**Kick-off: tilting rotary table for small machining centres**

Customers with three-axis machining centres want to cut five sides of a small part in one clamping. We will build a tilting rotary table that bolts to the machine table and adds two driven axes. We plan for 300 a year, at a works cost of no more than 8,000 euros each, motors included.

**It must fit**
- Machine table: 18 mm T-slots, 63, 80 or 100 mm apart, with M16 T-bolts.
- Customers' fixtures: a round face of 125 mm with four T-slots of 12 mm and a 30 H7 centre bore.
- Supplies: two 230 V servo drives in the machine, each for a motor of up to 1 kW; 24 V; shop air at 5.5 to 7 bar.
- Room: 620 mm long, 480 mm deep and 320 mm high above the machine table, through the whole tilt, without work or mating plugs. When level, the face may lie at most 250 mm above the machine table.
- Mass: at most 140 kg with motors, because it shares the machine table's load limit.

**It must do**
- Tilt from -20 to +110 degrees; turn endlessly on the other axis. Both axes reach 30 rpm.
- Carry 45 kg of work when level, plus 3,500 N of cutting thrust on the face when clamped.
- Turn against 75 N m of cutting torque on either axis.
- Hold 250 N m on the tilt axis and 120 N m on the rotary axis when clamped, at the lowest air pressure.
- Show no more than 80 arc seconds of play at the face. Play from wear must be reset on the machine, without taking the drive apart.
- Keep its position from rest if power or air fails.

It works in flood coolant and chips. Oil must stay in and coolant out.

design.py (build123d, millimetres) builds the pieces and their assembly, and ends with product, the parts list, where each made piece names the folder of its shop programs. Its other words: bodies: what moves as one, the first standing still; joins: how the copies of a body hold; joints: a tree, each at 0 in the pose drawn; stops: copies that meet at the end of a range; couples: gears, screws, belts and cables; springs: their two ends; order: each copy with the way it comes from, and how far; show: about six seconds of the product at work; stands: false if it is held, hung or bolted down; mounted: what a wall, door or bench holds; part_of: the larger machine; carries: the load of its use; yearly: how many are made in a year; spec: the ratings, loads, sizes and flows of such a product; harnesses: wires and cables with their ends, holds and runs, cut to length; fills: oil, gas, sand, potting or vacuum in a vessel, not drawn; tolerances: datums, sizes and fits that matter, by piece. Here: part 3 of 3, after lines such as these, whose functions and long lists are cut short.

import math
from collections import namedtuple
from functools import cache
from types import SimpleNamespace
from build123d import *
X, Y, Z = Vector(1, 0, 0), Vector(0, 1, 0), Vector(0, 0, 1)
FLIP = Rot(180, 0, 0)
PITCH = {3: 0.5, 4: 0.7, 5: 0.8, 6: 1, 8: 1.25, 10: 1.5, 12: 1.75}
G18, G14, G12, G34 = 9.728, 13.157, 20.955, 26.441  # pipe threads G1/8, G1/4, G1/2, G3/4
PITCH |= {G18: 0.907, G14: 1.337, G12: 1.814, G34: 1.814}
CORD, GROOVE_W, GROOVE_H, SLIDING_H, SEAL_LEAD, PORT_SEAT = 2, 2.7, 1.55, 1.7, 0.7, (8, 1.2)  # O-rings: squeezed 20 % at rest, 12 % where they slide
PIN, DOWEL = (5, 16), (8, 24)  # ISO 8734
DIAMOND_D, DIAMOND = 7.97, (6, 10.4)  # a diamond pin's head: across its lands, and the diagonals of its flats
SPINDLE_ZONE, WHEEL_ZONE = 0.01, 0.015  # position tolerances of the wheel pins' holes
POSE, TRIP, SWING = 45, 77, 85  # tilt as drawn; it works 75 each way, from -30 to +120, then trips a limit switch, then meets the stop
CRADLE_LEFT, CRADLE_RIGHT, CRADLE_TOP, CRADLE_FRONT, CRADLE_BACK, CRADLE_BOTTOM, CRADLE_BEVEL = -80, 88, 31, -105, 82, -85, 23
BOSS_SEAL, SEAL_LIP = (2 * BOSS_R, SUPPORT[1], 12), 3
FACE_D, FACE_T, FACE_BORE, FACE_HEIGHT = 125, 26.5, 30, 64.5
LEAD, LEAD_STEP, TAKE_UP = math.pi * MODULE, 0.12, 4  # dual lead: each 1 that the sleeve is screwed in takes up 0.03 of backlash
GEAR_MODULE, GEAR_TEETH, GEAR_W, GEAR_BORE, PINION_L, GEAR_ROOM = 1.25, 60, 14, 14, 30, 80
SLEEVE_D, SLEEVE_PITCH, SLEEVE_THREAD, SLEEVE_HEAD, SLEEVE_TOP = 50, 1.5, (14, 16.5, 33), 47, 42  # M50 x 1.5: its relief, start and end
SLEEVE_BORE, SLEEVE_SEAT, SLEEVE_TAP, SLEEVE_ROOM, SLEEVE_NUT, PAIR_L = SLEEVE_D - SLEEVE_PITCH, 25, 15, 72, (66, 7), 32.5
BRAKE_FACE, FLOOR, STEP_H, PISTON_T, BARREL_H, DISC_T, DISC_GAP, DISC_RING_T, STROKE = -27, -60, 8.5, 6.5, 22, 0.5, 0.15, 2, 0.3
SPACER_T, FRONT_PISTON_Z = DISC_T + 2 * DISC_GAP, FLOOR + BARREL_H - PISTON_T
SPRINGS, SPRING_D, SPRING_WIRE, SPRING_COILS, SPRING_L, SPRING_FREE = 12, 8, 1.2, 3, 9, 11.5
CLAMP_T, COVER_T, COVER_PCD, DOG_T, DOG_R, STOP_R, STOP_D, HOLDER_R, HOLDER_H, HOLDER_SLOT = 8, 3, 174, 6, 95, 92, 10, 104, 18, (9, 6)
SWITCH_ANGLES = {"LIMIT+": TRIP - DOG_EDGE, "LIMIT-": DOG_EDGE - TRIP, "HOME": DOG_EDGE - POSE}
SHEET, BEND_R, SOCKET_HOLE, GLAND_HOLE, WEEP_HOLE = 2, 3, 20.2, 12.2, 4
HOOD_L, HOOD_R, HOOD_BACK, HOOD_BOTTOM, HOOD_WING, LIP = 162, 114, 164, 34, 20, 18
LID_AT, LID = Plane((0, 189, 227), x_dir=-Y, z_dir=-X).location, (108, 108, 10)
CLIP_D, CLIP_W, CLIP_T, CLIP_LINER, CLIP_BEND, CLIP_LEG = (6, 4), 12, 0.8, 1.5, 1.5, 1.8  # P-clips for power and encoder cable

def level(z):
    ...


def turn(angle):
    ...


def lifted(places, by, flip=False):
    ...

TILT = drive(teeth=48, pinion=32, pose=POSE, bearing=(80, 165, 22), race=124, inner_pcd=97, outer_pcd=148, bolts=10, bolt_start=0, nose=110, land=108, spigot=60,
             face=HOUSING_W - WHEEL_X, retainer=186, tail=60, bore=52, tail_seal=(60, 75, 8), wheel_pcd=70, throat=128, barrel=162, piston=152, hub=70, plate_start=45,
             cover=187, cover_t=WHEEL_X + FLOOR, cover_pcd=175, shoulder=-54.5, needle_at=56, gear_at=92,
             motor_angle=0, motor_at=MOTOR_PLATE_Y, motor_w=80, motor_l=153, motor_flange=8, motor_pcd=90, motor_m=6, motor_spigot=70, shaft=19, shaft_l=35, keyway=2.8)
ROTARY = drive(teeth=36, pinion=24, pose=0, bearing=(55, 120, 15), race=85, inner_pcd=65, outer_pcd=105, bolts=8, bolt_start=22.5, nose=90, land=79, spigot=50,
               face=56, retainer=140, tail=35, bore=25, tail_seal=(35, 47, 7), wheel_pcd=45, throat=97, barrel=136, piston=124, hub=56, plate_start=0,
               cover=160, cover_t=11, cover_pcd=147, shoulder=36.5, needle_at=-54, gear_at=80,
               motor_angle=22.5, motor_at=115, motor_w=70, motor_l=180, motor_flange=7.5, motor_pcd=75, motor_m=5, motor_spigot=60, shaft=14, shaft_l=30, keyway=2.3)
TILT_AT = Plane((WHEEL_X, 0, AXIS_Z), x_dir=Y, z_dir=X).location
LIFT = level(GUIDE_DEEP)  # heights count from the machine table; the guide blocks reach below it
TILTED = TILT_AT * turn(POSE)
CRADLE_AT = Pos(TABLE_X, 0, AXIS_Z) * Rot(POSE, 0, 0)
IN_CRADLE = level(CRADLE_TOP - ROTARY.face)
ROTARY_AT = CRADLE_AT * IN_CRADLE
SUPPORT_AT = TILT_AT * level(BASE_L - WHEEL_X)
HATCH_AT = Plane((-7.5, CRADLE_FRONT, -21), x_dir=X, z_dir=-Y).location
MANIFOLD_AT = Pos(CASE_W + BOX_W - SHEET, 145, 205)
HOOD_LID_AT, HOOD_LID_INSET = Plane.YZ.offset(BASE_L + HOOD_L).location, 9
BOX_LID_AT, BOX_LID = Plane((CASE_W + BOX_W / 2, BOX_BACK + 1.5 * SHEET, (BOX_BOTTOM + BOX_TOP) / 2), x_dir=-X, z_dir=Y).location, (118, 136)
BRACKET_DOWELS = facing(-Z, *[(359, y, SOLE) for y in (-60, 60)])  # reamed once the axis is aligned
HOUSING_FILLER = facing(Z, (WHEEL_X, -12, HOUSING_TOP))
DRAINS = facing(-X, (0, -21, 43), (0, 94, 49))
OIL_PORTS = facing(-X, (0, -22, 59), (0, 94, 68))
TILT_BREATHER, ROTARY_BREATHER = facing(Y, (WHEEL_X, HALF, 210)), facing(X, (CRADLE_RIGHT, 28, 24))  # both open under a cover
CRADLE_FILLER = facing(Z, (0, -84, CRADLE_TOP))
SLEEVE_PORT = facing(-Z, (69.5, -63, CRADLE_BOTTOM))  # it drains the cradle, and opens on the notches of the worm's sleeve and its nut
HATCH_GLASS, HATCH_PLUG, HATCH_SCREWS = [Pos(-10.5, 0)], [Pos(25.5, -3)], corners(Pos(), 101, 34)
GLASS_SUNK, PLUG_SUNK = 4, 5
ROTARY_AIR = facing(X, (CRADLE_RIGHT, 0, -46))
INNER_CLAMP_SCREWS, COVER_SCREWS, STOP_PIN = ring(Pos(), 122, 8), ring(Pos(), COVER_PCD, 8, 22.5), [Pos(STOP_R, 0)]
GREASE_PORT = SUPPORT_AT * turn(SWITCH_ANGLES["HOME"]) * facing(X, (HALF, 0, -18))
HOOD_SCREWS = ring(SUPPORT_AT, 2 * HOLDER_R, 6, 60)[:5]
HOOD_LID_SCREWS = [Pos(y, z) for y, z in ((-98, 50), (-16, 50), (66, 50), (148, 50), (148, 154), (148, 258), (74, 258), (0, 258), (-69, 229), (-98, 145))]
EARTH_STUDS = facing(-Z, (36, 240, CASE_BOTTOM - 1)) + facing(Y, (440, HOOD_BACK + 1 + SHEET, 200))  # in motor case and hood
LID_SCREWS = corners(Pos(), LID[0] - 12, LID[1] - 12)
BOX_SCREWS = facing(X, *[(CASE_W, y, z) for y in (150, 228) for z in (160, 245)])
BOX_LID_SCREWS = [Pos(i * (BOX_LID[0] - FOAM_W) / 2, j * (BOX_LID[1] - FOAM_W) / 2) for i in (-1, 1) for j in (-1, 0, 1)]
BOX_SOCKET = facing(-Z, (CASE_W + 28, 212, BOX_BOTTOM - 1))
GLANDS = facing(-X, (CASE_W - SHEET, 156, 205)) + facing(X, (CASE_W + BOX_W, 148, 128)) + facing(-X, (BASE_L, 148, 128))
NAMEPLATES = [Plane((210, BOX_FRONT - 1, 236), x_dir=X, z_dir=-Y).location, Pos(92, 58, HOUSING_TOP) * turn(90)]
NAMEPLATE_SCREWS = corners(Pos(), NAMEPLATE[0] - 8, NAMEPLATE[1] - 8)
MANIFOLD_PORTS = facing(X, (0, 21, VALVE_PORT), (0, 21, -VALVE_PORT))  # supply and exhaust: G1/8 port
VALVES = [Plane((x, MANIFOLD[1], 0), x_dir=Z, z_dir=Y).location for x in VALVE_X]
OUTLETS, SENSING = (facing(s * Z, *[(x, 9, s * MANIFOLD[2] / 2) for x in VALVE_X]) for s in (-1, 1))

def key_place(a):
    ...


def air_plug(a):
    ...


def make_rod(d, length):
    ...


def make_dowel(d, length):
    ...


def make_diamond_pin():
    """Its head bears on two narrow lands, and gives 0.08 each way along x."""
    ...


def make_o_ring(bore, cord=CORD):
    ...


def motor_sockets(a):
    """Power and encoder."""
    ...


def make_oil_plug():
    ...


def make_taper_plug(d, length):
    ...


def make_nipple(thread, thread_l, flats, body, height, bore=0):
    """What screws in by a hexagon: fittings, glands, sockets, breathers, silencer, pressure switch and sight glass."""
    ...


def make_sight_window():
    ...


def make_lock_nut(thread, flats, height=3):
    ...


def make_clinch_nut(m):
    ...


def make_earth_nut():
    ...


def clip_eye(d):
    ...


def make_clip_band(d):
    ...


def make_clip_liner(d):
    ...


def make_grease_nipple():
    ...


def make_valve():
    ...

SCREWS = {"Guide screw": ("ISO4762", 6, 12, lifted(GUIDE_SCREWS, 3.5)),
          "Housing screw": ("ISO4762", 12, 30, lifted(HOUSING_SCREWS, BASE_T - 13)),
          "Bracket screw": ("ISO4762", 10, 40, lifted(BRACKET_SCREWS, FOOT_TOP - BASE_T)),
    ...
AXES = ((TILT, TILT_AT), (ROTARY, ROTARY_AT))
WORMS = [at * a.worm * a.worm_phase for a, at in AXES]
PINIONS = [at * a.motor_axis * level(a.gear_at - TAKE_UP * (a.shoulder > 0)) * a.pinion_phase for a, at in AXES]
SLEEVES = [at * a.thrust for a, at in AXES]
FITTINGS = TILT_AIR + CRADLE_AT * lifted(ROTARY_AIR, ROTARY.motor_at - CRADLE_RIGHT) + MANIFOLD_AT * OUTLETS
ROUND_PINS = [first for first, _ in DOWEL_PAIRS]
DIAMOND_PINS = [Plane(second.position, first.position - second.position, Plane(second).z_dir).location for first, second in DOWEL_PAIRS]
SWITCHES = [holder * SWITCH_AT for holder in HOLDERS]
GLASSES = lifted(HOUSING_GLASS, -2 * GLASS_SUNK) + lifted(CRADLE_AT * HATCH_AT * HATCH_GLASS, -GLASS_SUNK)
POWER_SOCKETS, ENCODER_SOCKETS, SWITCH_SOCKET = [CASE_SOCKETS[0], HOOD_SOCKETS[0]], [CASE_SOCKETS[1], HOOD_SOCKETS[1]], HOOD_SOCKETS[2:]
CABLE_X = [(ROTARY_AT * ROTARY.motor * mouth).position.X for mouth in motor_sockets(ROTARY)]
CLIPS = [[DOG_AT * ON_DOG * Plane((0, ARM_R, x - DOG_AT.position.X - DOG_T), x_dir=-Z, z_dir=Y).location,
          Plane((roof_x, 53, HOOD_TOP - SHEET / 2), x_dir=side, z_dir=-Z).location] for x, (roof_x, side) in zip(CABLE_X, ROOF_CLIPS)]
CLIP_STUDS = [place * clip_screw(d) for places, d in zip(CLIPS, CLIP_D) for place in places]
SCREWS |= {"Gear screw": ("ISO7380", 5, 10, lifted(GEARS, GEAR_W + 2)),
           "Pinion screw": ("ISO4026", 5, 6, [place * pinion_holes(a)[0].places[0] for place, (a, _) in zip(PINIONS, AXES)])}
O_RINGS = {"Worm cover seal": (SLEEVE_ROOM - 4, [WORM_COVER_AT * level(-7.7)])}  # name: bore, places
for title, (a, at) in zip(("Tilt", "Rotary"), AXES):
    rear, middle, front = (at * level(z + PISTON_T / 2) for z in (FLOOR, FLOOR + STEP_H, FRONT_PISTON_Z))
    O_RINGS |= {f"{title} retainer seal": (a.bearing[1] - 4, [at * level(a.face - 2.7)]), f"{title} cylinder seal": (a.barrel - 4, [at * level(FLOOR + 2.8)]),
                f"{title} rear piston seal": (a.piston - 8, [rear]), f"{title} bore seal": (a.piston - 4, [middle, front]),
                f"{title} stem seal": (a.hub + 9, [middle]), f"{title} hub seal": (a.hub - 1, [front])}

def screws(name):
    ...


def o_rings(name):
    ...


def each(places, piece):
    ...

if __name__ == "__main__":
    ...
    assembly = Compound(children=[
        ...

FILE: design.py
        *o_rings("Tilt rear piston seal"),  # Tilt rear piston seal
        *o_rings("Tilt bore seal"),  # Tilt bore seal
        *o_rings("Tilt stem seal"),  # Tilt stem seal
        *o_rings("Tilt hub seal"),  # Tilt hub seal
        *o_rings("Rotary retainer seal"),  # Rotary retainer seal
        *o_rings("Rotary cylinder seal"),  # Rotary cylinder seal
        *o_rings("Rotary rear piston seal"),  # Rotary rear piston seal
        *o_rings("Rotary bore seal"),  # Rotary bore seal
        *o_rings("Rotary stem seal"),  # Rotary stem seal
        *o_rings("Rotary hub seal"),  # Rotary hub seal
        *each([at * Pos(a.cover_pcd / 2, 0, FLOOR + 0.6) for a, at in AXES] + CRADLE_AT * lifted(ROTARY_AIR + ROTARY_BREATHER, -0.6), make_o_ring(5, 1.5)),  # Port seal
        ROTARY_AT * ROTARY.motor * level(-0.6) * make_o_ring(ROTARY.motor_spigot, 1.5),  # Motor seal-1
        *each(lifted(ROUND_PINS, -DOWEL[1] / 2), make_dowel(*DOWEL)),  # Dowel
        *each(lifted(DIAMOND_PINS, -DOWEL[1] / 2), make_diamond_pin()),  # Diamond pin
        *each(lifted(BRACKET_DOWELS, -13), make_dowel(8, 40)),  # Bracket dowel
        *each(lifted(TILTED * turn(-90) * TILT.wheel_pins + ROTARY_AT * turn(-90) * ROTARY.wheel_pins, -PIN[1] / 2), make_dowel(*PIN)),  # Wheel pin
        *each(lifted(SUPPORT_AT * STOP_PIN, -17), make_dowel(STOP_D, 30)),  # Stop pin
        *each(lifted(HOUSING_FILLER + CRADLE_AT * (CRADLE_FILLER + HATCH_AT * HATCH_PLUG), -PLUG_SUNK), make_oil_plug()),  # Oil plug
        *each(DRAINS, make_taper_plug(G14, 10)),  # Drain plug
        *each(OIL_PORTS, make_taper_plug(G18, 8)),  # Port plug
        *each(CRADLE_AT * SLEEVE_PORT, make_taper_plug(G34, 12)),  # Sleeve plug
        *each(TILT_BREATHER + CRADLE_AT * lifted(ROTARY_BREATHER, ROTARY.motor_at - CRADLE_RIGHT), make_nipple(G18, 7, 13, 12, 12)),  # Breather
        *each(GREASE_PORT, make_grease_nipple()),  # Grease nipple
        *each(GLASSES, make_nipple(G12, 9, 24, 22, 7.5, 16)),  # Sight glass
        *each(lifted(GLASSES, 3), make_sight_window()),  # Sight window
        *each(FITTINGS, make_nipple(5, 4, 9, 9, 16, 2.5)),  # Hose fitting
        MANIFOLD_AT * MANIFOLD_PORTS[0] * make_nipple(G18, 6, 13, 12, 18, 6),  # Inlet fitting-1
        MANIFOLD_AT * MANIFOLD_PORTS[1] * make_nipple(G18, 6, 13, 11, 18),  # Silencer-1
        *each(MANIFOLD_AT * SENSING, make_nipple(G18, 7, 17, 17, 26)),  # Pressure switch
        *each(MANIFOLD_AT * VALVES, make_valve()),  # Solenoid valve
        *each(lifted(SWITCHES, DOG_R + 1 - HOLDER_R - 6), make_rod(8, 22)),  # Proximity switch
        *each(SWITCHES, make_lock_nut(8, 13)),  # Switch nut
        *each(CLIPS[0], make_clip_band(CLIP_D[0])),  # Power clip
        *each(CLIPS[0], make_clip_liner(CLIP_D[0])),  # Power clip liner
        *each(CLIPS[1], make_clip_band(CLIP_D[1])),  # Encoder clip
        *each(CLIPS[1], make_clip_liner(CLIP_D[1])),  # Encoder clip liner
        *each(CLIP_STUDS, make_rod(5, 10)),  # Clip stud
        *each(lifted(CLIP_STUDS, CLIP_LEG), make_lock_nut(5, 8, 4.7)),  # Clip nut
        *each(GLANDS, make_nipple(12, 8, 15, 14, 18, 4)),  # Gland
        *each(lifted(GLANDS[:1], -2 * SHEET, flip=True) + lifted(GLANDS[1:], -SHEET, flip=True), make_lock_nut(12, 15)),  # Gland nut
        *each(POWER_SOCKETS, make_nipple(20, 8, 25, 23, 22)),  # Power socket
        *each(ENCODER_SOCKETS, make_nipple(20, 8, 25, 23, 22)),  # Encoder socket
        *each(SWITCH_SOCKET, make_nipple(20, 8, 25, 23, 22)),  # Switch socket
        *each(BOX_SOCKET, make_nipple(20, 8, 25, 23, 22)),  # Signal socket
        *each(lifted(POWER_SOCKETS + ENCODER_SOCKETS + SWITCH_SOCKET + BOX_SOCKET, -SHEET, flip=True), make_lock_nut(20, 24)),  # Socket nut
        *each(lifted(HOOD_LID_AT * HOOD_LID_SCREWS + BOX_LID_AT * BOX_LID_SCREWS + LID_AT * LID_SCREWS + BOX_SCREWS, -SHEET, flip=True), make_clinch_nut(4)),  # Clinch nut
        *each(lifted(NAMEPLATES[0] * NAMEPLATE_SCREWS, -SHEET, flip=True), make_clinch_nut(3)),  # Nameplate nut
        *each(lifted(EARTH_STUDS, 0, flip=True), make_rod(4, 12)),  # Earth stud
        *each(lifted(EARTH_STUDS, -SHEET - 0.8, flip=True), make_earth_nut()),  # Earth nut
        *screws("Guide screw"),  # Guide screw
        *screws("Housing screw"),  # Housing screw
        *screws("Bracket screw"),  # Bracket screw
        *screws("Tilt bearing screw"),  # Tilt bearing screw
        *screws("Rotary bearing screw"),  # Rotary bearing screw
        *screws("Spindle screw"),  # Spindle screw
        *screws("Wheel screw"),  # Wheel screw
        *screws("Retainer screw"),  # Retainer screw
        *screws("Cylinder screw"),  # Cylinder screw
        *screws("Air plug"),  # Air plug
        *screws("Plate screw"),  # Plate screw
        *screws("Tilt motor screw"),  # Tilt motor screw
        *screws("Rotary motor screw"),  # Rotary motor screw
        *screws("Worm cover screw"),  # Worm cover screw
        *screws("Nose screw"),  # Nose screw
        *screws("Lip screw"),  # Lip screw
        *screws("Trunnion screw"),  # Trunnion screw
        *screws("Faceplate screw"),  # Faceplate screw
        *screws("Pointer screw"),  # Pointer screw
        *screws("Inspection screw"),  # Inspection screw
        *screws("Dog screw"),  # Dog screw
        *screws("Arm screw"),  # Arm screw
        *screws("Cover screw"),  # Cover screw
        *screws("Holder screw"),  # Holder screw
        *screws("Hood screw"),  # Hood screw
        *screws("Motor plate screw"),  # Motor plate screw
        *screws("Case screw"),  # Case screw
        *screws("Earth screw"),  # Earth screw
        *screws("Box screw"),  # Box screw
        *screws("Back lid screw"),  # Back lid screw
        *screws("Side lid screw"),  # Side lid screw
        *screws("Manifold screw"),  # Manifold screw
        *screws("Valve screw"),  # Valve screw
        *screws("Nameplate screw"),  # Nameplate screw
        *screws("Gear screw"),  # Gear screw
        *screws("Pinion screw"),  # Pinion screw
    ])
    assembly.move(LIFT)

# ---- The product

def point(place):
    return list((LIFT * place).position)


def way(place, sign=1):
    return list(Plane(place).z_dir * sign)


def copies(name, numbers=None):
    return [f"{name}-{k}" for k in numbers or range(1, len(SCREWS[name][3]) + 1)]


def put(names, direction=None, travel=40, **more):
    step = {"put": [names] if isinstance(names, str) else names, **more}
    return step | {"from": list(direction), "travel": travel} if direction else step


def group(name, steps, direction, travel, **more):
    return {"group": name, "steps": steps}, put("@" + name, direction, travel, **more)


def pins(k):
    return [f"Dowel-{k}", f"Diamond pin-{k}"]


def made(material, finish, *names, **more):
    return {name: {"folder": name.lower().replace(" ", "_"), "material": material, "finish": finish, **more} for name in names}


def both(*names):
    return [f"{title} {name}" for name in names for title in ("Tilt", "Rotary")]


def bought(what, finish, material, *threads, **more):
    return {"bought": what, "finish": finish, "material": material, **({"threads": list(threads)} if threads else {}), **more}


def thread(d, pitch, z0, z1, male=True, at=Pos()):
    return {"male": male, "d": d, "pitch": pitch, "from": list((at * level(z0)).position), "to": list((at * level(z1)).position)}


def sleeve_thread(at):
    return thread(SLEEVE_D, SLEEVE_PITCH, SLEEVE_SEAT, SLEEVE_SEAT - SLEEVE_TAP, False, at)


def positioned(places, zone):
    """Holes for a pair of round dowels, which share a torque."""
    return {"general": "ISO 2768-mK", "features": [{"at": list(place.position), "position": zone} for place in lifted(places, -PIN[1] / 4)]}


def axis_entries(title, k, casting, carrier, output):
    """What the two axes have alike: bought pieces, bodies, joints and steps. k numbers the copies that both use."""
    (a, at), low, own = AXES[k - 1], title.lower(), lambda *names: [f"{title} {name}-1" for name in names]
    share = lambda name, count: copies(name, range((k - 1) * count + 1, k * count + 1))
    bolts = lambda name: copies(name)[:a.bolts] if k == 1 else copies(name)[-a.bolts:]
    nose, tail, out, back, gear_end = way(at), way(at, -1), way(SLEEVES[k - 1]), way(SLEEVES[k - 1], -1), way(WORMS[k - 1])
    cups, cones, wheel_pins, springs = share("Taper bearing cup", 2), share("Taper bearing cone", 2), share("Wheel pin", 2), share("Return spring", SPRINGS)
    discs, plates, spacers = copies(f"{title} brake disc", (1, 2)), copies(f"{title} brake plate", (1, 2)), share("Plate spacer", 8)
    sleeve, sleeve_nut, nut, key, gear, washer, gear_screw, set_screw, plug, needle_cup, cage = (f"{name}-{k}" for name in (
        "Worm sleeve", "Sleeve nut", "Worm nut", "Key", "Spur gear", "Gear washer", "Gear screw", "Pinion screw", "Air plug", "Needle bearing cup", "Needle bearing cage"))
    bearing = "bolted crossed roller bearing {} x {} x {}".format(*a.bearing)
    motor = f"AC servo motor with batteryless multi-turn absolute encoder and oil seal, {a.motor_w} flange, 230 V, 1000 W, 3.18 N m" + ", 24 V brake" * (a is TILT)
    e = SimpleNamespace()
    e.pieces = {f"{title} bearing outer": bought(bearing, "ground steel", "bearing steel"),
                f"{title} bearing inner": bought(bearing, "ground steel", "bearing steel", *[thread(5, 0.8, a.bearing[2], 0, False, p * level(-a.top)) for p in a.inner_screws]),
                f"{title} motor": bought(motor, "black paint", "aluminium and steel", grams=3600 if a is TILT else 3100),
                f"{title} motor shaft": bought(motor, "steel", "steel C45"),
                f"{title} nose seal": bought(f"rotary shaft seal {a.nose} x {a.nose + 20} x 8, type A, nbr", "black rubber", "rubber NBR"),
                f"{title} tail seal": bought("rotary shaft seal {} x {} x {}, type A, nbr".format(*a.tail_seal), "black rubber", "rubber NBR")}
    e.fixed = [*own("bearing outer", "seal retainer", "brake cylinder", "partition", "motor", "nose seal", "tail seal", "retainer seal", "cylinder seal", "bore seal", "stem seal"),
               sleeve, sleeve_nut, plug, needle_cup, cage, *cups, *plates, *spacers, *springs, *copies(f"{title} bearing screw"), *copies(f"{title} motor screw"),
               *share("Retainer screw", 6), *share("Cylinder screw", 8), *share("Plate screw", 4)]  # the needle cage runs at half the worm's speed
    e.turning = [*own("spindle", "bearing inner", "worm wheel", "disc spacer", "disc ring"), *discs, *wheel_pins, *bolts("Spindle screw"), *bolts("Wheel screw")]
    e.bodies = {f"{low} worm": [*own("worm"), *cones, nut, key, gear, washer, gear_screw], f"{low} rotor": [*own("motor shaft", "pinion"), set_screw],
                f"{low} pistons": [*own("front piston", "rear piston", "rear piston seal", "hub seal"), f"{title} bore seal-2"]}  # the pistons only push on each other
    e.joins = [[*pair, "press"] for pair in [own("nose seal", "seal retainer"), own("tail seal", "brake cylinder"), (needle_cup, casting),
                                             *[(cup, sleeve) for cup in cups], *[(cone, f"{title} worm-1") for cone in cones], *[(pin, f"{title} spindle-1") for pin in wheel_pins]]]
    travel = lambda ratio: {"range": [-SWING * ratio, SWING * ratio]} if a is TILT else {}
    e.joints = [{"name": low, "type": "hinge", "on": carrier, "moves": output, "at": point(at), "axis": nose, **travel(1)},
                {"name": f"{low} worm", "type": "hinge", "on": carrier, "moves": f"{low} worm", "at": point(WORMS[k - 1]), "axis": gear_end, **travel(a.teeth)},
                {"name": f"{low} motor", "type": "hinge", "on": carrier, "moves": f"{low} rotor", "at": point(PINIONS[k - 1]), "axis": gear_end, **travel(a.teeth * GEAR_TEETH / a.pinion)},
                {"name": f"{low} brake", "type": "slide", "on": carrier, "moves": f"{low} pistons", "at": point(at * level(FRONT_PISTON_Z)), "axis": nose, "range": [0, STROKE]}]
    # past the stroke the plates and discs flex across their gaps onto the casting
    e.stops = [{"joint": f"{low} brake", "at": 0, "between": own("rear piston", "brake cylinder")}, {"joint": f"{low} brake", "at": STROKE, "between": [*own("front piston"), plates[1]]}]
    e.couples = [{"follows": f"{low} worm", "drive": f"{low} motor", "ratio": -a.pinion / GEAR_TEETH, "between": [gear, f"{title} pinion-1"]},
                 {"follows": low, "drive": f"{low} worm", "ratio": -1 / a.teeth, "between": own("worm wheel", "worm")}]
    e.tolerances = {f"{title} spindle": positioned(lifted(turn(-90) * a.wheel_pins, 0, flip=True), SPINDLE_ZONE), f"{title} worm wheel": positioned(a.wheel_pins, WHEEL_ZONE)}
    e.springs = [{"copy": name, "from": [f"{low} pistons", point(at * p * level(BRAKE_FACE - SPRING_L))], "to": [carrier, point(at * p * level(BRAKE_FACE))]} for name, p in zip(springs, a.springs)]
    e.steps = [put([needle_cup, cage], out, 190), put(own("bearing outer", "bearing inner"), nose, 60), put(copies(f"{title} bearing screw"), nose, 70),
               *group(f"{low} shaft", [put(own("spindle")), put(wheel_pins, tail)], nose, 170), put(bolts("Spindle screw"), nose, 50),
               put(own("worm wheel"), tail, 100), *[put(names, tail, 60) for names in (discs[0], spacers[:4], plates[0], own("disc spacer"), discs[1], spacers[4:], plates[1], own("disc ring"))],
               put(bolts("Wheel screw") + share("Plate screw", 4), tail, 110),
               *group(f"{low} worm set", [put(own("worm")), put(cones[0], out, 70),
                                          *group(f"{low} sleeve", [put(sleeve), put(cups[0], back), put(cups[1], out)], out, 70), put(cones[1], out, 50), put(nut, out)],
                      out, 230, lead=LEAD, at=point(WORMS[k - 1])),
               put(sleeve_nut, out, 50), put(key, path=[list(Vector(way(WORMS[k - 1] * key_place(a))) * 6), list(Vector(gear_end) * 30)]),
               put(gear, gear_end), put(washer, gear_end), put(gear_screw, gear_end),
               *group(f"{low} brake unit", [
                   put(own("brake cylinder")), put(own("cylinder seal"), nose), put(own("tail seal"), tail), put(plug, way(at * air_plug(a)[0])),
                   *group(f"{low} rear stage", [put(own("rear piston")), put(own("rear piston seal"), tail)], nose, 40),
                   *group(f"{low} middle stage", [put(own("partition")), put(own("bore seal", "stem seal"), tail)], nose, 40),
                   *group(f"{low} front stage", [put(own("front piston")), put([f"{title} bore seal-2", *own("hub seal")], tail), put(springs, nose)], nose, 40)], tail, 70),
               put(share("Cylinder screw", 8), tail)]
    e.seal_steps = [*group(f"{low} retainer", [put(own("seal retainer")), put(own("nose seal", "retainer seal"), tail)], nose, 50), put(share("Retainer screw", 6), nose)]
    e.motor_steps = [*group(f"{low} servo", [put(own("motor", "motor shaft")), put(own("pinion"), way(WORMS[k - 1], -1)), put(set_screw, way(SCREWS["Pinion screw"][3][k - 1]))], gear_end, 90),
                     put(copies(f"{title} motor screw"), gear_end, 170)]
    return e


def end(on, by, place, **more):
    return {"on": on, "by": by, "at": point(place), "out": way(place), **more}


def socket_end(on, place, **more):
    return end(on, "solder", place * level(-8) * FLIP, pitch=1.6, **more)


def motor_harnesses(title, k, after, leave, runs, holds=({}, {})):
    """Power and encoder cable from a motor's angled plugs to the sockets in its enclosure. M23 power: 1 U, 2 V, 3 the leading earth, 4 and 5 brake, 6 W."""
    a, at = AXES[k - 1]
    power = [("U", 1, "black", 5), ("V", 2, "brown", 5), ("W", 6, "grey", 5), ("PE", 3, "green-yellow", 0)] + [("BRAKE+", 4, "red", 0.3), ("BRAKE-", 5, "blue", 0.3)] * (a is TILT)
    encoder = [("+5V", 1, "red", 0.2), ("0V", 2, "black", 0.2), ("DATA+", 3, "white", 0.01), ("DATA-", 4, "blue", 0.01)]
    lines = (("power", "M12 power", POWER_SOCKETS[k - 1], 0.5, power), ("encoder", "M12 4", ENCODER_SOCKETS[k - 1], 0.14, encoder))
    return [{"name": f"{title} {name}", "after": after,
             "ends": {"motor": end(f"{title} motor-1", plug, at * a.motor * mouth, exit=list(out)), "socket": socket_end(f"{name.title()} socket-{k}", place, keyed=f"insert at coding position {k}")},
             "holds": hold, "runs": [["motor", *run, "socket"]],
             "cables": [{"kind": f"{len(cores)}x{size} screened robot cable", "from": "motor", "to": "socket",
                         "cores": [[net, str(n), str(pin), colour, amps] for n, (net, pin, colour, amps) in enumerate(cores, 1)]}]}
            for (name, plug, place, size, cores), mouth, out, run, hold in zip(lines, motor_sockets(a), leave, runs, holds)]


def earth(harness, k, out, length):
    """Leads the socket's earth pin on to the stud of its enclosure."""
    place = EARTH_STUDS[k - 1] * level(-SHEET)
    harness["ends"]["stud"] = end(f"Earth stud-{k}", "ring M4", place, out=list(out), row=way(place, -1))
    harness["runs"].append(["socket", length, "stud"])
    harness["wires"] = [["PE", "socket.3", "stud.1", "0.75 mm2 green-yellow"]]


def clips(k):
    return [f"{name} {part}-{k}" for name in ("Power", "Encoder") for part in ("clip", "clip liner")]


def clipped(name, k):
    return {key: {"by": f"{name} clip liner-{n}", "at": point(place * clip_eye(CLIP_D[k])), "along": way(place * clip_eye(CLIP_D[k]))} for n, (key, place) in enumerate(zip(("arm", "roof"), CLIPS[k]), 1)}


def hose(name, k, *run):
    """From the manifold through the glands to a brake."""
    return {"name": name, "after": "@valve block", "ends": {key: end(f"Hose fitting-{n}", "fitting", FITTINGS[n - 1] * level(16)) for key, n in (("valve", 5 - k), ("brake", k))},
            "holds": {f"g{n}": {"by": f"Gland-{n}", "at": point(place * level(5)), "along": way(place)} for n, place in enumerate(GLANDS, 1) if f"g{n}" in run},
            "runs": [["valve", *run, "brake"]], "cables": [{"kind": "PU hose 4 mm", "d": 4, "from": "valve", "to": "brake"}]}


HARNESSES = [
    *motor_harnesses("Tilt", 1, "Gland nut-1", (-X, X), [[185, [16, 222, 170]], [165, [134, 238, 170]]]),
    *motor_harnesses("Rotary", 2, "Holder screw-1", [Plane(ROTARY_AT * ROTARY.motor).y_dir] * 2,  # each lies in one open turn round the motor, which winds and unwinds as it tilts
                     [[near, "arm", 530, [x, -75, 155], [x, -30, 85], [x, 60, 80], [x - 4, 130, 150], [x - 8, 120, 245], "roof", *back]
                      for x, near, back in zip(CABLE_X, (40.5, 39.5), ([225, [430, 13, 272], [398, 50, 272]], [192, [505, 22, 273], [528, 50, 273]]))],
                     [clipped("Power", 0), clipped("Encoder", 1)]),
    hose("Tilt air", 1, 130, [198, 154, 145], [180, 155, 175], "g1", 170, [50, 170, 200]),
    hose("Rotary air", 2, 58, "g2", 100, "g3", 230, [405, 90, 125]),
    {"name": "Tilt switches", "after": "Holder screw-1",
     "ends": {"socket": socket_end("Switch socket-1", *SWITCH_SOCKET), **{f"s{k}": end(f"Proximity switch-{k}", "lead", place * level(DOG_R + 17 - HOLDER_R)) for k, place in enumerate(SWITCHES, 1)}},
     "holds": {"y": {"at": [415, 136, 175], "along": [1, 0, 0]}}, "runs": [["s1", 62, "y"], ["s2", 46, "y"], ["s3", 120, "y"], {"via": ["y", 52, "socket"], "cover": "sleeve"}],
     "wires": [[f"{use} {net}", f"s{k + 1}.{pin}", f"socket.{3 * k + pin}", f"AWG26 {colour}", 0.05]
               for k, use in enumerate(SWITCH_ANGLES) for pin, (net, colour) in enumerate((("24V", "brown"), ("0V", "blue"), ("OUT", "black")), 1)]},
    {"name": "Brake controls", "after": "@valve block",
     "ends": {"socket": socket_end("Signal socket-1", *BOX_SOCKET),
              **{f"v{k}": end(f"Solenoid valve-{k}", "lead", MANIFOLD_AT * place * level(40)) for k, place in enumerate(VALVES, 1)},
              **{f"p{k}": end(f"Pressure switch-{k}", "lead", MANIFOLD_AT * place * level(26)) for k, place in enumerate(SENSING, 1)}},
     "holds": {"y": {"at": [178, 212, 180], "along": [0, 0, -1]}},
     "runs": [["v1", 95, [215, 235, 205], "y"], ["v2", 60, "y"], ["p1", 170, [200, 190, 270], "y"], ["p2", 150, [185, 185, 265], "y"], {"via": ["y", 60, "socket"], "cover": "sleeve"}],
     "wires": [[f"{unit.upper()} {pin}", f"{unit}.{pin}", f"socket.{first + pin}", f"AWG24 {colour}", 0.1]
               for unit, first, leads in (("v1", 0, 2), ("v2", 2, 2), ("p1", 4, 4), ("p2", 8, 4)) for pin, colour in enumerate(("red", "black", "white", "blue")[:leads], 1)]}]
earth(HARNESSES[0], 1, Y, 85)
earth(HARNESSES[2], 2, -X, 65)

tilt, rotary = axis_entries("Tilt", 1, "Tilt housing-1", "frame", "cradle"), axis_entries("Rotary", 2, "Cradle-1", "cradle", "table")
OVER_TABLE, OUT_OF_HOOD = [[26, 0, 0], way(CRADLE_AT, 40)], [HOOD_L, 0, 0]
CLINCHED = {"Hood end-1": copies("Clinch nut", range(1, 11)), "Valve box back-1": copies("Clinch nut", range(11, 17)), "Valve box-1": copies("Nameplate nut", range(1, 5)),
            "Motor case left-1": copies("Clinch nut", range(17, 21)), "Motor case right-1": copies("Clinch nut", range(21, 25)), "Motor case-1": ["Earth stud-1"], "Hood back-1": ["Earth stud-2"]}
WELDED = {"Hood": ("flange", "end", "back"), "Motor case": ("left", "right", "flange"), "Valve box": ("left", "right", "back")}
SCREW_FINISH = {"blackened steel": ("Bracket", "Faceplate"), "zinc steel": ("Worm cover", "Retainer", "Cylinder", "Inspection", "Pointer", "Side lid", "Nameplate", "Earth")}
SILVER, BLACK = "#d6d8dc paint", "#151515 paint"

product = {
    "name": "CNC trunnion tilting rotary table, 125 mm",
    "yearly": 300,
    "pieces": {
        **made("cast iron GJL-300", SILVER, "Tilt housing", threads=[sleeve_thread(SLEEVES[0])]),
        **made("cast iron GJL-300", SILVER, "Cradle", threads=[sleeve_thread(IN_CRADLE * ROTARY.thrust)]),
        **made("cast iron GJL-300", SILVER, "Trunnion", "Support bracket"),
        **made("steel C45", "ground steel", "Base", "Bracket shim", "Guide block"),
        **made("steel C45", "steel", "Worm sleeve", threads=[thread(SLEEVE_D, SLEEVE_PITCH, *SLEEVE_THREAD[1:])]),
        **made("steel C45", "steel", "Sleeve nut", threads=[thread(SLEEVE_D, SLEEVE_PITCH, 0, SLEEVE_NUT[1], False)]),
        **made("steel C45", "steel", "Flinger", "Inner clamp", "Bearing cover", "Dog ring", *both("seal retainer", "brake cylinder", "rear piston", "partition", "front piston", "disc ring")),
        **made("steel C45", SILVER, "Motor plate", "Inspection plate"),
        **made("steel C45", "#1c1f27 paint", "Worm cover"),
        **made("alloy steel 42CrMo4", "bright steel", "Faceplate", "Spur gear", *both("spindle", "pinion")),
        **made("nitriding steel 31CrMoV9", "ground steel", *both("worm")),
        **made("bronze CuSn12", "bronze", *both("worm wheel")),
        **made("spring steel", "steel", "Return spring", "Plate spacer", *both("brake disc", "brake plate", "disc spacer")),
        **made("steel DC01", BLACK, *WELDED, *[f"{box} {side}" for box, sides in WELDED.items() for side in sides], "Hood lid", "Valve box lid"),
        **made("steel DC01", "zinc steel", "Cable arm"),
        **made("aluminium 6061-T6", BLACK, "Side lid"),
        **made("aluminium 6061-T6", "aluminium", "Manifold", "Switch holder", "Pointer"),
        **made("aluminium 5052-H32", "aluminium", "Nameplate", "Badge plate"),
        **made("rubber NBR", "black rubber", "Gasket"),
        **made("foam", "black rubber", "Hood gasket", "Case gasket", "Side gasket", "Valve box gasket"),
        **tilt.pieces, **rotary.pieces,
        **{name: {"bought": f"{standard} M{m}x{length}"} for name, (standard, m, length, _) in SCREWS.items()},
        **{name: {"bought": f"ORING {bore:g}x{CORD}"} for name, (bore, _) in O_RINGS.items()},
        **{f"{name} screw": {"bought": "{} M{}x{}".format(*SCREWS[f"{name} screw"][:3]), "finish": finish} for finish, names in SCREW_FINISH.items() for name in names},
        "Port seal": {"bought": "ORING 5x1.5"}, "Motor seal": {"bought": f"ORING {ROTARY.motor_spigot}x1.5"}, "Clip nut": {"bought": "ISO4032 M5"},
        "Clinch nut": {"bought": "CLINCH M4"}, "Nameplate nut": {"bought": "CLINCH M3"}, "Earth stud": {"bought": "STUD M4x12"},
        "Earth nut": bought("serrated flange nut M4, class 8, zinc plated", "zinc steel", "steel C45", thread(4, 0.7, 0, 4.6, False)),
        "Bracket dowel": bought("hardened dowel pin 8 m6 x 40 with puller thread, steel, ISO 8735", "ground steel", "hardened steel, 60 HRC"),
        **{name: bought(f"hardened dowel pin {d} m6 x {length}, steel, ISO 8734", "ground steel", "hardened steel, 60 HRC")
           for name, (d, length) in {"Dowel": DOWEL, "Wheel pin": PIN, "Stop pin": (STOP_D, 30)}.items()},
        "Diamond pin": bought("hardened diamond locating pin {} m6 x {}, head {}, steel".format(*DOWEL, DIAMOND_D), "ground steel", "hardened steel, 60 HRC"),
        **dict.fromkeys(["Support bearing outer", "Support bearing inner"], bought("crossed roller bearing 130 x 160 x 15, one-piece outer ring", "ground steel", "bearing steel")),
        **dict.fromkeys(["Taper bearing cup", "Taper bearing cone"], bought("taper roller bearing 30203, 17 x 40 x 13.25", "ground steel", "bearing steel 100Cr6")),
        **dict.fromkeys(["Needle bearing cup", "Needle bearing cage"], bought("needle roller bearing 20 x 26 x 16, caged, open ends", "bright steel", "bearing steel 100Cr6")),
        "Worm nut": bought("precision lock nut M17 x 1, 28 x 10, radial screws", "blackened steel", "steel C45", thread(17, 1, 0, 10, False)),
        "Key": bought("parallel key DIN6885 A 5 x 5 x 10, steel C45", "bright steel", "steel C45"),
        "Gear washer": bought("large washer ISO7094 M5, 5.5 x 18 x 2", "zinc steel", "mild steel S235"),
        "Worm seal": bought("rotary shaft seal 20 x 35 x 7, type A, nbr", "black rubber", "rubber NBR"),
        "Trunnion seal": bought("rotary shaft seal {} x {} x {}, type A, nbr".format(*BOSS_SEAL), "black rubber", "rubber NBR"),
        "Oil plug": bought("screw plug G1/2 with captive NBR seal, hexagon socket 10", "zinc steel", "mild steel S235", thread(G12, PITCH[G12], 0, -10)),
        "Drain plug": bought("taper screw plug DIN906 R1/4, steel, hexagon socket 7", "zinc steel", "mild steel S235", thread(G14, PITCH[G14], 0, -10)),
        "Port plug": bought("taper screw plug DIN906 R1/8, steel, hexagon socket 5", "zinc steel", "mild steel S235", thread(G18, PITCH[G18], 0, -8)),
        "Sleeve plug": bought("taper screw plug DIN906 R3/4, steel, hexagon socket 12", "zinc steel", "mild steel S235", thread(G34, PITCH[G34], 0, -12)),
        "Breather": bought("gearbox breather G1/8 with oil-tight membrane", "nickel", "brass", thread(G18, PITCH[G18], 0, -7)),
        "Grease nipple": bought("grease nipple M6, DIN 71412 A, straight", "zinc steel", "mild steel S235", thread(6, 1, 0, -5.5)),
        "Sight glass": bought("oil sight glass G1/2 with seal", "chrome", "brass", thread(G12, PITCH[G12], 0, -9)),
        "Sight window": bought("oil sight glass G1/2 with seal", "clear", "glass"),
        "Hose fitting": bought("push-in pneumatic fitting M5, 4 mm tube, inner hexagon, 10 bar", "nickel", "brass", thread(5, 0.8, 0, -4)),
        "Inlet fitting": bought("push-in pneumatic fitting G1/8, 6 mm tube, inner hexagon, 10 bar", "nickel", "brass", thread(G18, PITCH[G18], 0, -6)),
        "Silencer": bought("sintered exhaust silencer G1/8", "bronze", "brass", thread(G18, PITCH[G18], 0, -6)),
        "Pressure switch": bought("pressure switch G1/8, 24 V, two contacts: over 4.5 bar and under 0.15 bar, with leads", "nickel", "brass", thread(G18, PITCH[G18], 0, -7), grams=35),
        "Solenoid valve": bought("sub-base solenoid valve 3/2, 16 wide, 24 V DC 2 W, with gasket and leads", "black plastic", "PA6", grams=45),
        "Proximity switch": bought("inductive sensor M8 x 22, flush, 1.5 mm, PNP 24 V, with lead", "nickel", "brass", thread(8, 1, 22, 0)),
        "Switch nut": bought("hex lock nut M8x1, 13 across flats, 3 high", "nickel", "brass", thread(8, 1, 0, 3, False)),
        **{name + part: bought(f"P-clip {d} mm, band 12 wide, rubber-lined steel, M5", finish, material)
           for name, d in zip(("Power", "Encoder"), CLIP_D) for part, finish, material in ((" clip", "zinc steel", "zinc steel"), (" clip liner", "black rubber", "rubber"))},
        "Clip stud": bought("weld stud M5 x 10, ISO 13918 PT", "zinc steel", "mild steel S235", thread(5, 0.8, 1, 10)),
        "Gland": bought("cable gland M12 x 1.5, for 3 to 6.5 mm, IP68", "nickel", "brass", thread(12, 1.5, 0, -8)),
        "Gland nut": bought("hex lock nut M12x1.5, 15 across flats, 3 high", "nickel", "brass", thread(12, 1.5, 0, 3, False)),
        "Power socket": bought("panel socket M23, 6 pins, 630 V, thread M20 x 1.5, IP67", "nickel", "brass", thread(20, 1.5, 0, -8), grams=50),
        **{f"{name} socket": bought(f"panel socket M23, {pins} pins, 160 V, thread M20 x 1.5, IP67", "nickel", "brass", thread(20, 1.5, 0, -8), grams=50)
           for name, pins in (("Encoder", 17), ("Switch", 9), ("Signal", 12))},  # no 24 V plug fits an encoder
        "Socket nut": bought("hex lock nut M20x1.5, 24 across flats, 3 high", "nickel", "brass", thread(20, 1.5, 0, 3, False))},
    "bodies": {
        "frame": ["Base-1"],
        "cradle": [*tilt.turning, *rotary.fixed, "Cradle-1", "Trunnion-1", "Motor seal-1", "Flinger-1", "Pointer-1", "Inspection plate-1", "Gasket-1", "Support bearing inner-1", "Inner clamp-1", "Dog ring-1",
                   "Sight glass-2", "Sight window-2", "Hose fitting-2", *copies("Oil plug", (2, 3)), *copies("Port seal", (2, 3, 4)), *pins(2), *pins(3),
                   "Sleeve plug-1", "Breather-2", "Cable arm-1", *clips(1), *copies("Clip stud", (1, 3)), *copies("Clip nut", (1, 3)),
                   *[copy for name in ("Nose", "Lip", "Trunnion", "Pointer", "Inspection", "Dog", "Arm") for copy in copies(f"{name} screw")]],
        "table": [*rotary.turning, "Faceplate-1", *copies("Faceplate screw")],
        **tilt.bodies, **rotary.bodies},
    "joins": [*tilt.joins, *rotary.joins, ["Flinger-1", "Tilt spindle-1", "press"], ["Worm seal-1", "Tilt housing-1", "press"], ["Stop pin-1", "Support bracket-1", "glue"],
              ["Trunnion seal-1", "Support bracket-1", "press"], ["Badge plate-1", "Hood-1", "glue"],
              *[[pin, seat, "press"] for seat, k in (("Base-1", 1), ("Tilt spindle-1", 2), ("Motor plate-1", 4)) for pin in pins(k)], ["Diamond pin-3", "Cradle-1", "glue"],
              *[[name, "Base-1", "press"] for name in copies("Bracket dowel", (1, 2))],
              *[[name, sheet, "press"] for sheet, names in CLINCHED.items() for name in names],
              *[[f"Clip stud-{k}", ("Hood-1", "Cable arm-1")[k % 2], "weld"] for k in range(1, 5)],
              *[[f"{box} {side}-1", f"{box}-1", "weld"] for box, sides in WELDED.items() for side in sides]],  # TIG corner seams
    "joints": tilt.joints + rotary.joints,
    "stops": [*tilt.stops, *rotary.stops, *[{"joint": "tilt", "at": at, "between": ["Dog ring-1", "Stop pin-1"]} for at in (-SWING, SWING)]],
    "couples": tilt.couples + rotary.couples,
    "springs": tilt.springs + rotary.springs,
    "order": [
        put("Base-1"), put(copies("Guide block", (1, 2)), -Z), put(copies("Guide screw"), -Z), put(pins(1), Z),
        *group("tilt unit", [
            put("Tilt housing-1"), put("Worm seal-1", Y), put("Port seal-1", -X), *tilt.steps, *tilt.seal_steps, put("Flinger-1", -X), put(pins(2), X),
            *group("worm cap", [put("Worm cover-1"), put("Worm cover seal-1", Y)], -Y, 30), put(copies("Worm cover screw"), -Y),
            put(["Sight glass-1", "Sight window-1"], -Y), put(copies("Drain plug", (1, 2)) + copies("Port plug", (1, 2)), -X), put("Oil plug-1", Z), put(["Hose fitting-1", "Breather-1"], Y),
            put("Nameplate-2", Z), put(copies("Nameplate screw")[4:], Z)], Z, 40),
        put(copies("Housing screw"), -Z),
        *group("rotary unit", [
            put("Cradle-1"), put("Port seal-2", way(CRADLE_AT, -1)), *rotary.steps, put(copies("Port seal", (3, 4)) + pins(3), X), put("Trunnion-1", X),
            put([*copies("Trunnion screw"), "Hose fitting-2", "Breather-2"], X, 70), put("Oil plug-2", way(CRADLE_AT)), put("Sleeve plug-1", way(CRADLE_AT, -1)),
            *[put(names, way(CRADLE_AT * HATCH_AT)) for names in ("Gasket-1", "Inspection plate-1", [*copies("Inspection screw"), "Oil plug-3"], ["Sight glass-2", "Sight window-2"])]], X, 40),
        put(copies("Nose screw"), -X, 180), put(copies("Lip screw", (1, 3)), path=OVER_TABLE), *rotary.seal_steps, put("Lip screw-2", path=OVER_TABLE),
        put("Bracket shim-1", X, 60), *group("support", [put("Support bracket-1"), put("Trunnion seal-1", X), put("Grease nipple-1", way(*GREASE_PORT))], X, 60),
        put(["Support bearing outer-1", "Support bearing inner-1"], X), put(["Inner clamp-1", "Bearing cover-1"], X), put([*copies("Cover screw"), "Stop pin-1"], X),
        put(copies("Bracket screw")[:2], path=[[0, 0, 40.2], [0, -30, 0]]), put(copies("Bracket screw")[2:], path=[[0, 0, 40.2], [0, 30, 0]]), put(copies("Bracket dowel", (1, 2)), -Z, 50),
        *[put(names, way(CRADLE_AT)) for names in ("Faceplate-1", copies("Faceplate screw"), "Pointer-1", "Pointer screw-1")],
        put("Motor seal-1", X), *rotary.motor_steps, put("Dog ring-1", X, 160), put(copies("Dog screw"), X, 170),
        *group("arm", [put("Cable arm-1"), *[put(names, way(CLIPS[0][0])) for names in (copies("Clip stud", (1, 3)), clips(1), copies("Clip nut", (1, 3)))]], X, 150),
        put(copies("Arm screw"), X, 150),
        *group("motor mount", [put("Motor plate-1"), put(pins(4), -Y)], Y, 40), put([*copies("Motor plate screw"), "Case gasket-1"], Y), put("Earth screw-1", Z), *tilt.motor_steps,
        *group("hood", [put("Hood-1"), put(copies("Clip stud", (2, 4)), -Z), put("Hood flange-1", -X), *group("end cheek", [put("Hood end-1"), put(CLINCHED["Hood end-1"], -X)], X, 40),
                        put("Hood back-1", Y), put("Badge plate-1", -Y), put(["Earth stud-2", "Power socket-2", "Encoder socket-2", "Switch socket-1"], Y),
                        put([*copies("Socket nut", (2, 4, 5)), "Earth nut-2"], path=[[0, -15, 0], [0, -40, -30], OUT_OF_HOOD]),  # nuts come off again for ring terminals and cables
                        *[put(names, path=[[0, 0, -50], OUT_OF_HOOD]) for names in (clips(2), copies("Clip nut", (2, 4)))],
                        put("Gland-3", -X), put("Gland nut-3", path=[[15, 0, 0], [0, -40, 0], OUT_OF_HOOD])], X, 190),
        *[put(name, path=[[40, 0, 0], list((SUPPORT_AT.position - place.position) / 4), OUT_OF_HOOD]) for name, place in zip(copies("Hood screw"), HOOD_SCREWS)],
        *[step for k, place in enumerate(SWITCHES, 1) for step in group(f"switch {k}", [put(f"Switch holder-{k}"), put(f"Proximity switch-{k}", way(place)), put(f"Switch nut-{k}", way(place))], X, 170)],
        put(copies("Holder screw"), X, 180),
        *group("motor case", [put("Motor case-1"), put("Earth stud-1", -Z),
                              *[step for side, out in (("left", -X), ("right", X)) for step in group(f"{side} cheek", [put(f"Motor case {side}-1"), put(CLINCHED[f"Motor case {side}-1"], -out)], out, 40)],
                              put("Motor case flange-1", -Y), put(["Power socket-1", "Encoder socket-1"], Y), put("Earth nut-1", path=[[0, 0, 40], [0, -130, 0]]),
                              *[put(f"Socket nut-{k}", path=[[0, -15, 0], [aside, -160, 0]]) for k, aside in ((1, 40), (3, -40))]], Y, 170),
        put(copies("Case screw", (1, 3)), Y, 170), put(copies("Case screw", (2, 4)), path=[[0, 50, 0], [-130, 0, 0]]),
        *group("valve box", [put("Valve box-1"), put(CLINCHED["Valve box-1"], Y, 15), put("Valve box left-1", -X), put("Valve box right-1", X),
                             *group("back frame", [put("Valve box back-1"), put(CLINCHED["Valve box back-1"], -Y)], Y, 40), put("Nameplate-1", -Y), put(copies("Nameplate screw")[:4], -Y),
                             put("Signal socket-1", -Z), put("Socket nut-6", path=[[0, 0, 50], [20, 0, 0], [0, 60, 0]]), put("Gland-2", X), put("Gland nut-2", path=[[-30, 0, 0], [0, 120, 50]])], Y, 170),
        put(copies("Box screw"), path=[[40, 0, 0], [0, 120, 0]]), put("Gland-1", -X, 170), put("Gland nut-1", path=[[25, 0, 0], [0, 110, 0]]),
        *group("valve block", [put("Manifold-1"), put(copies("Solenoid valve", (1, 2)), Y), put(copies("Valve screw"), Y), put(copies("Pressure switch", (1, 2)), Z), put(copies("Hose fitting", (3, 4)), -Z)],
               None, 0, path=[[-20, 0, -10], [0, 110, 0]]),
        put([*copies("Manifold screw"), "Inlet fitting-1", "Silencer-1"], X),
        put("Hood gasket-1", X), put("Hood lid-1", X), put(copies("Back lid screw")[:10], X), put("Valve box gasket-1", Y), put("Valve box lid-1", Y), put(copies("Back lid screw")[10:], Y),
        put("Side gasket-1", -X), put("Side lid-1", -X), put(copies("Side lid screw"), -X)],  # hood and valve box lie flat on a film of sealant
    "show": [{"move": {"tilt motor": -90 * POSE}, "seconds": 1}, {"move": {"rotary motor": 90 * 90}, "seconds": 1},
             {"move": {"tilt motor": 90 * POSE, "rotary motor": 90 * 270}, "seconds": 2}, {"move": {"tilt brake": STROKE, "rotary brake": STROKE}, "seconds": 0.4},
             {"move": {"tilt brake": 0, "rotary brake": 0}, "seconds": 0.4}, {"move": {"tilt motor": 0, "rotary motor": 90 * 360}, "seconds": 1.2}],
    "tolerances": tilt.tolerances | rotary.tolerances,
    "harnesses": HARNESSES,
    "fills": [{"in": "Tilt housing-1", "of": "mineral oil", "litres": 0.5}, {"in": "Cradle-1", "of": "mineral oil", "litres": 0.28}],  # tilt spur gears and support bearing run in grease
    "carries": [{"on": ["Faceplate-1"], "newtons": 500}],
    "spec": {"size": [560, 428, 295], "grams": 120000, "volts": 230, "watts": 2000,  # fed by the machine's servo drives, which fuse the motors and hold them to their rated torque
             "mates": [["Faceplate-1", "T-slot 12", point(CRADLE_AT * Pos(50, 0, FACE_HEIGHT)), way(CRADLE_AT)], ["Inlet fitting-1", "push-in 6"], ["Manifold-1", "G1/8 port"],
                       ["Motor plate-1", "servo 80 input", point(TILT_AT * TILT.motor), way(TILT_AT * TILT.motor)],
                       ["Trunnion-1", "PCD 75", point(ROTARY_AT * ROTARY.motor), way(ROTARY_AT * ROTARY.motor)]],
             "work": [{"drive": "tilt motor", "by": "motor", "out": "tilt", "travel": 150, "newtons": 85000, "rated": 3180},
                      {"drive": "rotary motor", "by": "motor", "out": "rotary", "travel": 360, "newtons": 85000, "rated": 3180}],
             "loads": [{"on": "Faceplate-1", "newtons": 4000, "way": way(CRADLE_AT, -1), "at": point(CRADLE_AT * level(FACE_HEIGHT))},
                       {"joint": "tilt", "newton_metres": 300}, {"joint": "rotary", "newton_metres": 140}, *[{"in": f"{name}-1", "bar": 7} for name in both("brake cylinder")]],
             "flows": [{"of": "air", "bar": 7, "in": point(fitting * level(2)), "out": point(at * Pos(a.piston / 2 - 12, 0, FLOOR - 1)), "bore": 2} for fitting, (a, at) in zip(FITTINGS, AXES)]},
    "stands": False, "mounted": ["Base-1"], "part_of": "machining centre",
}
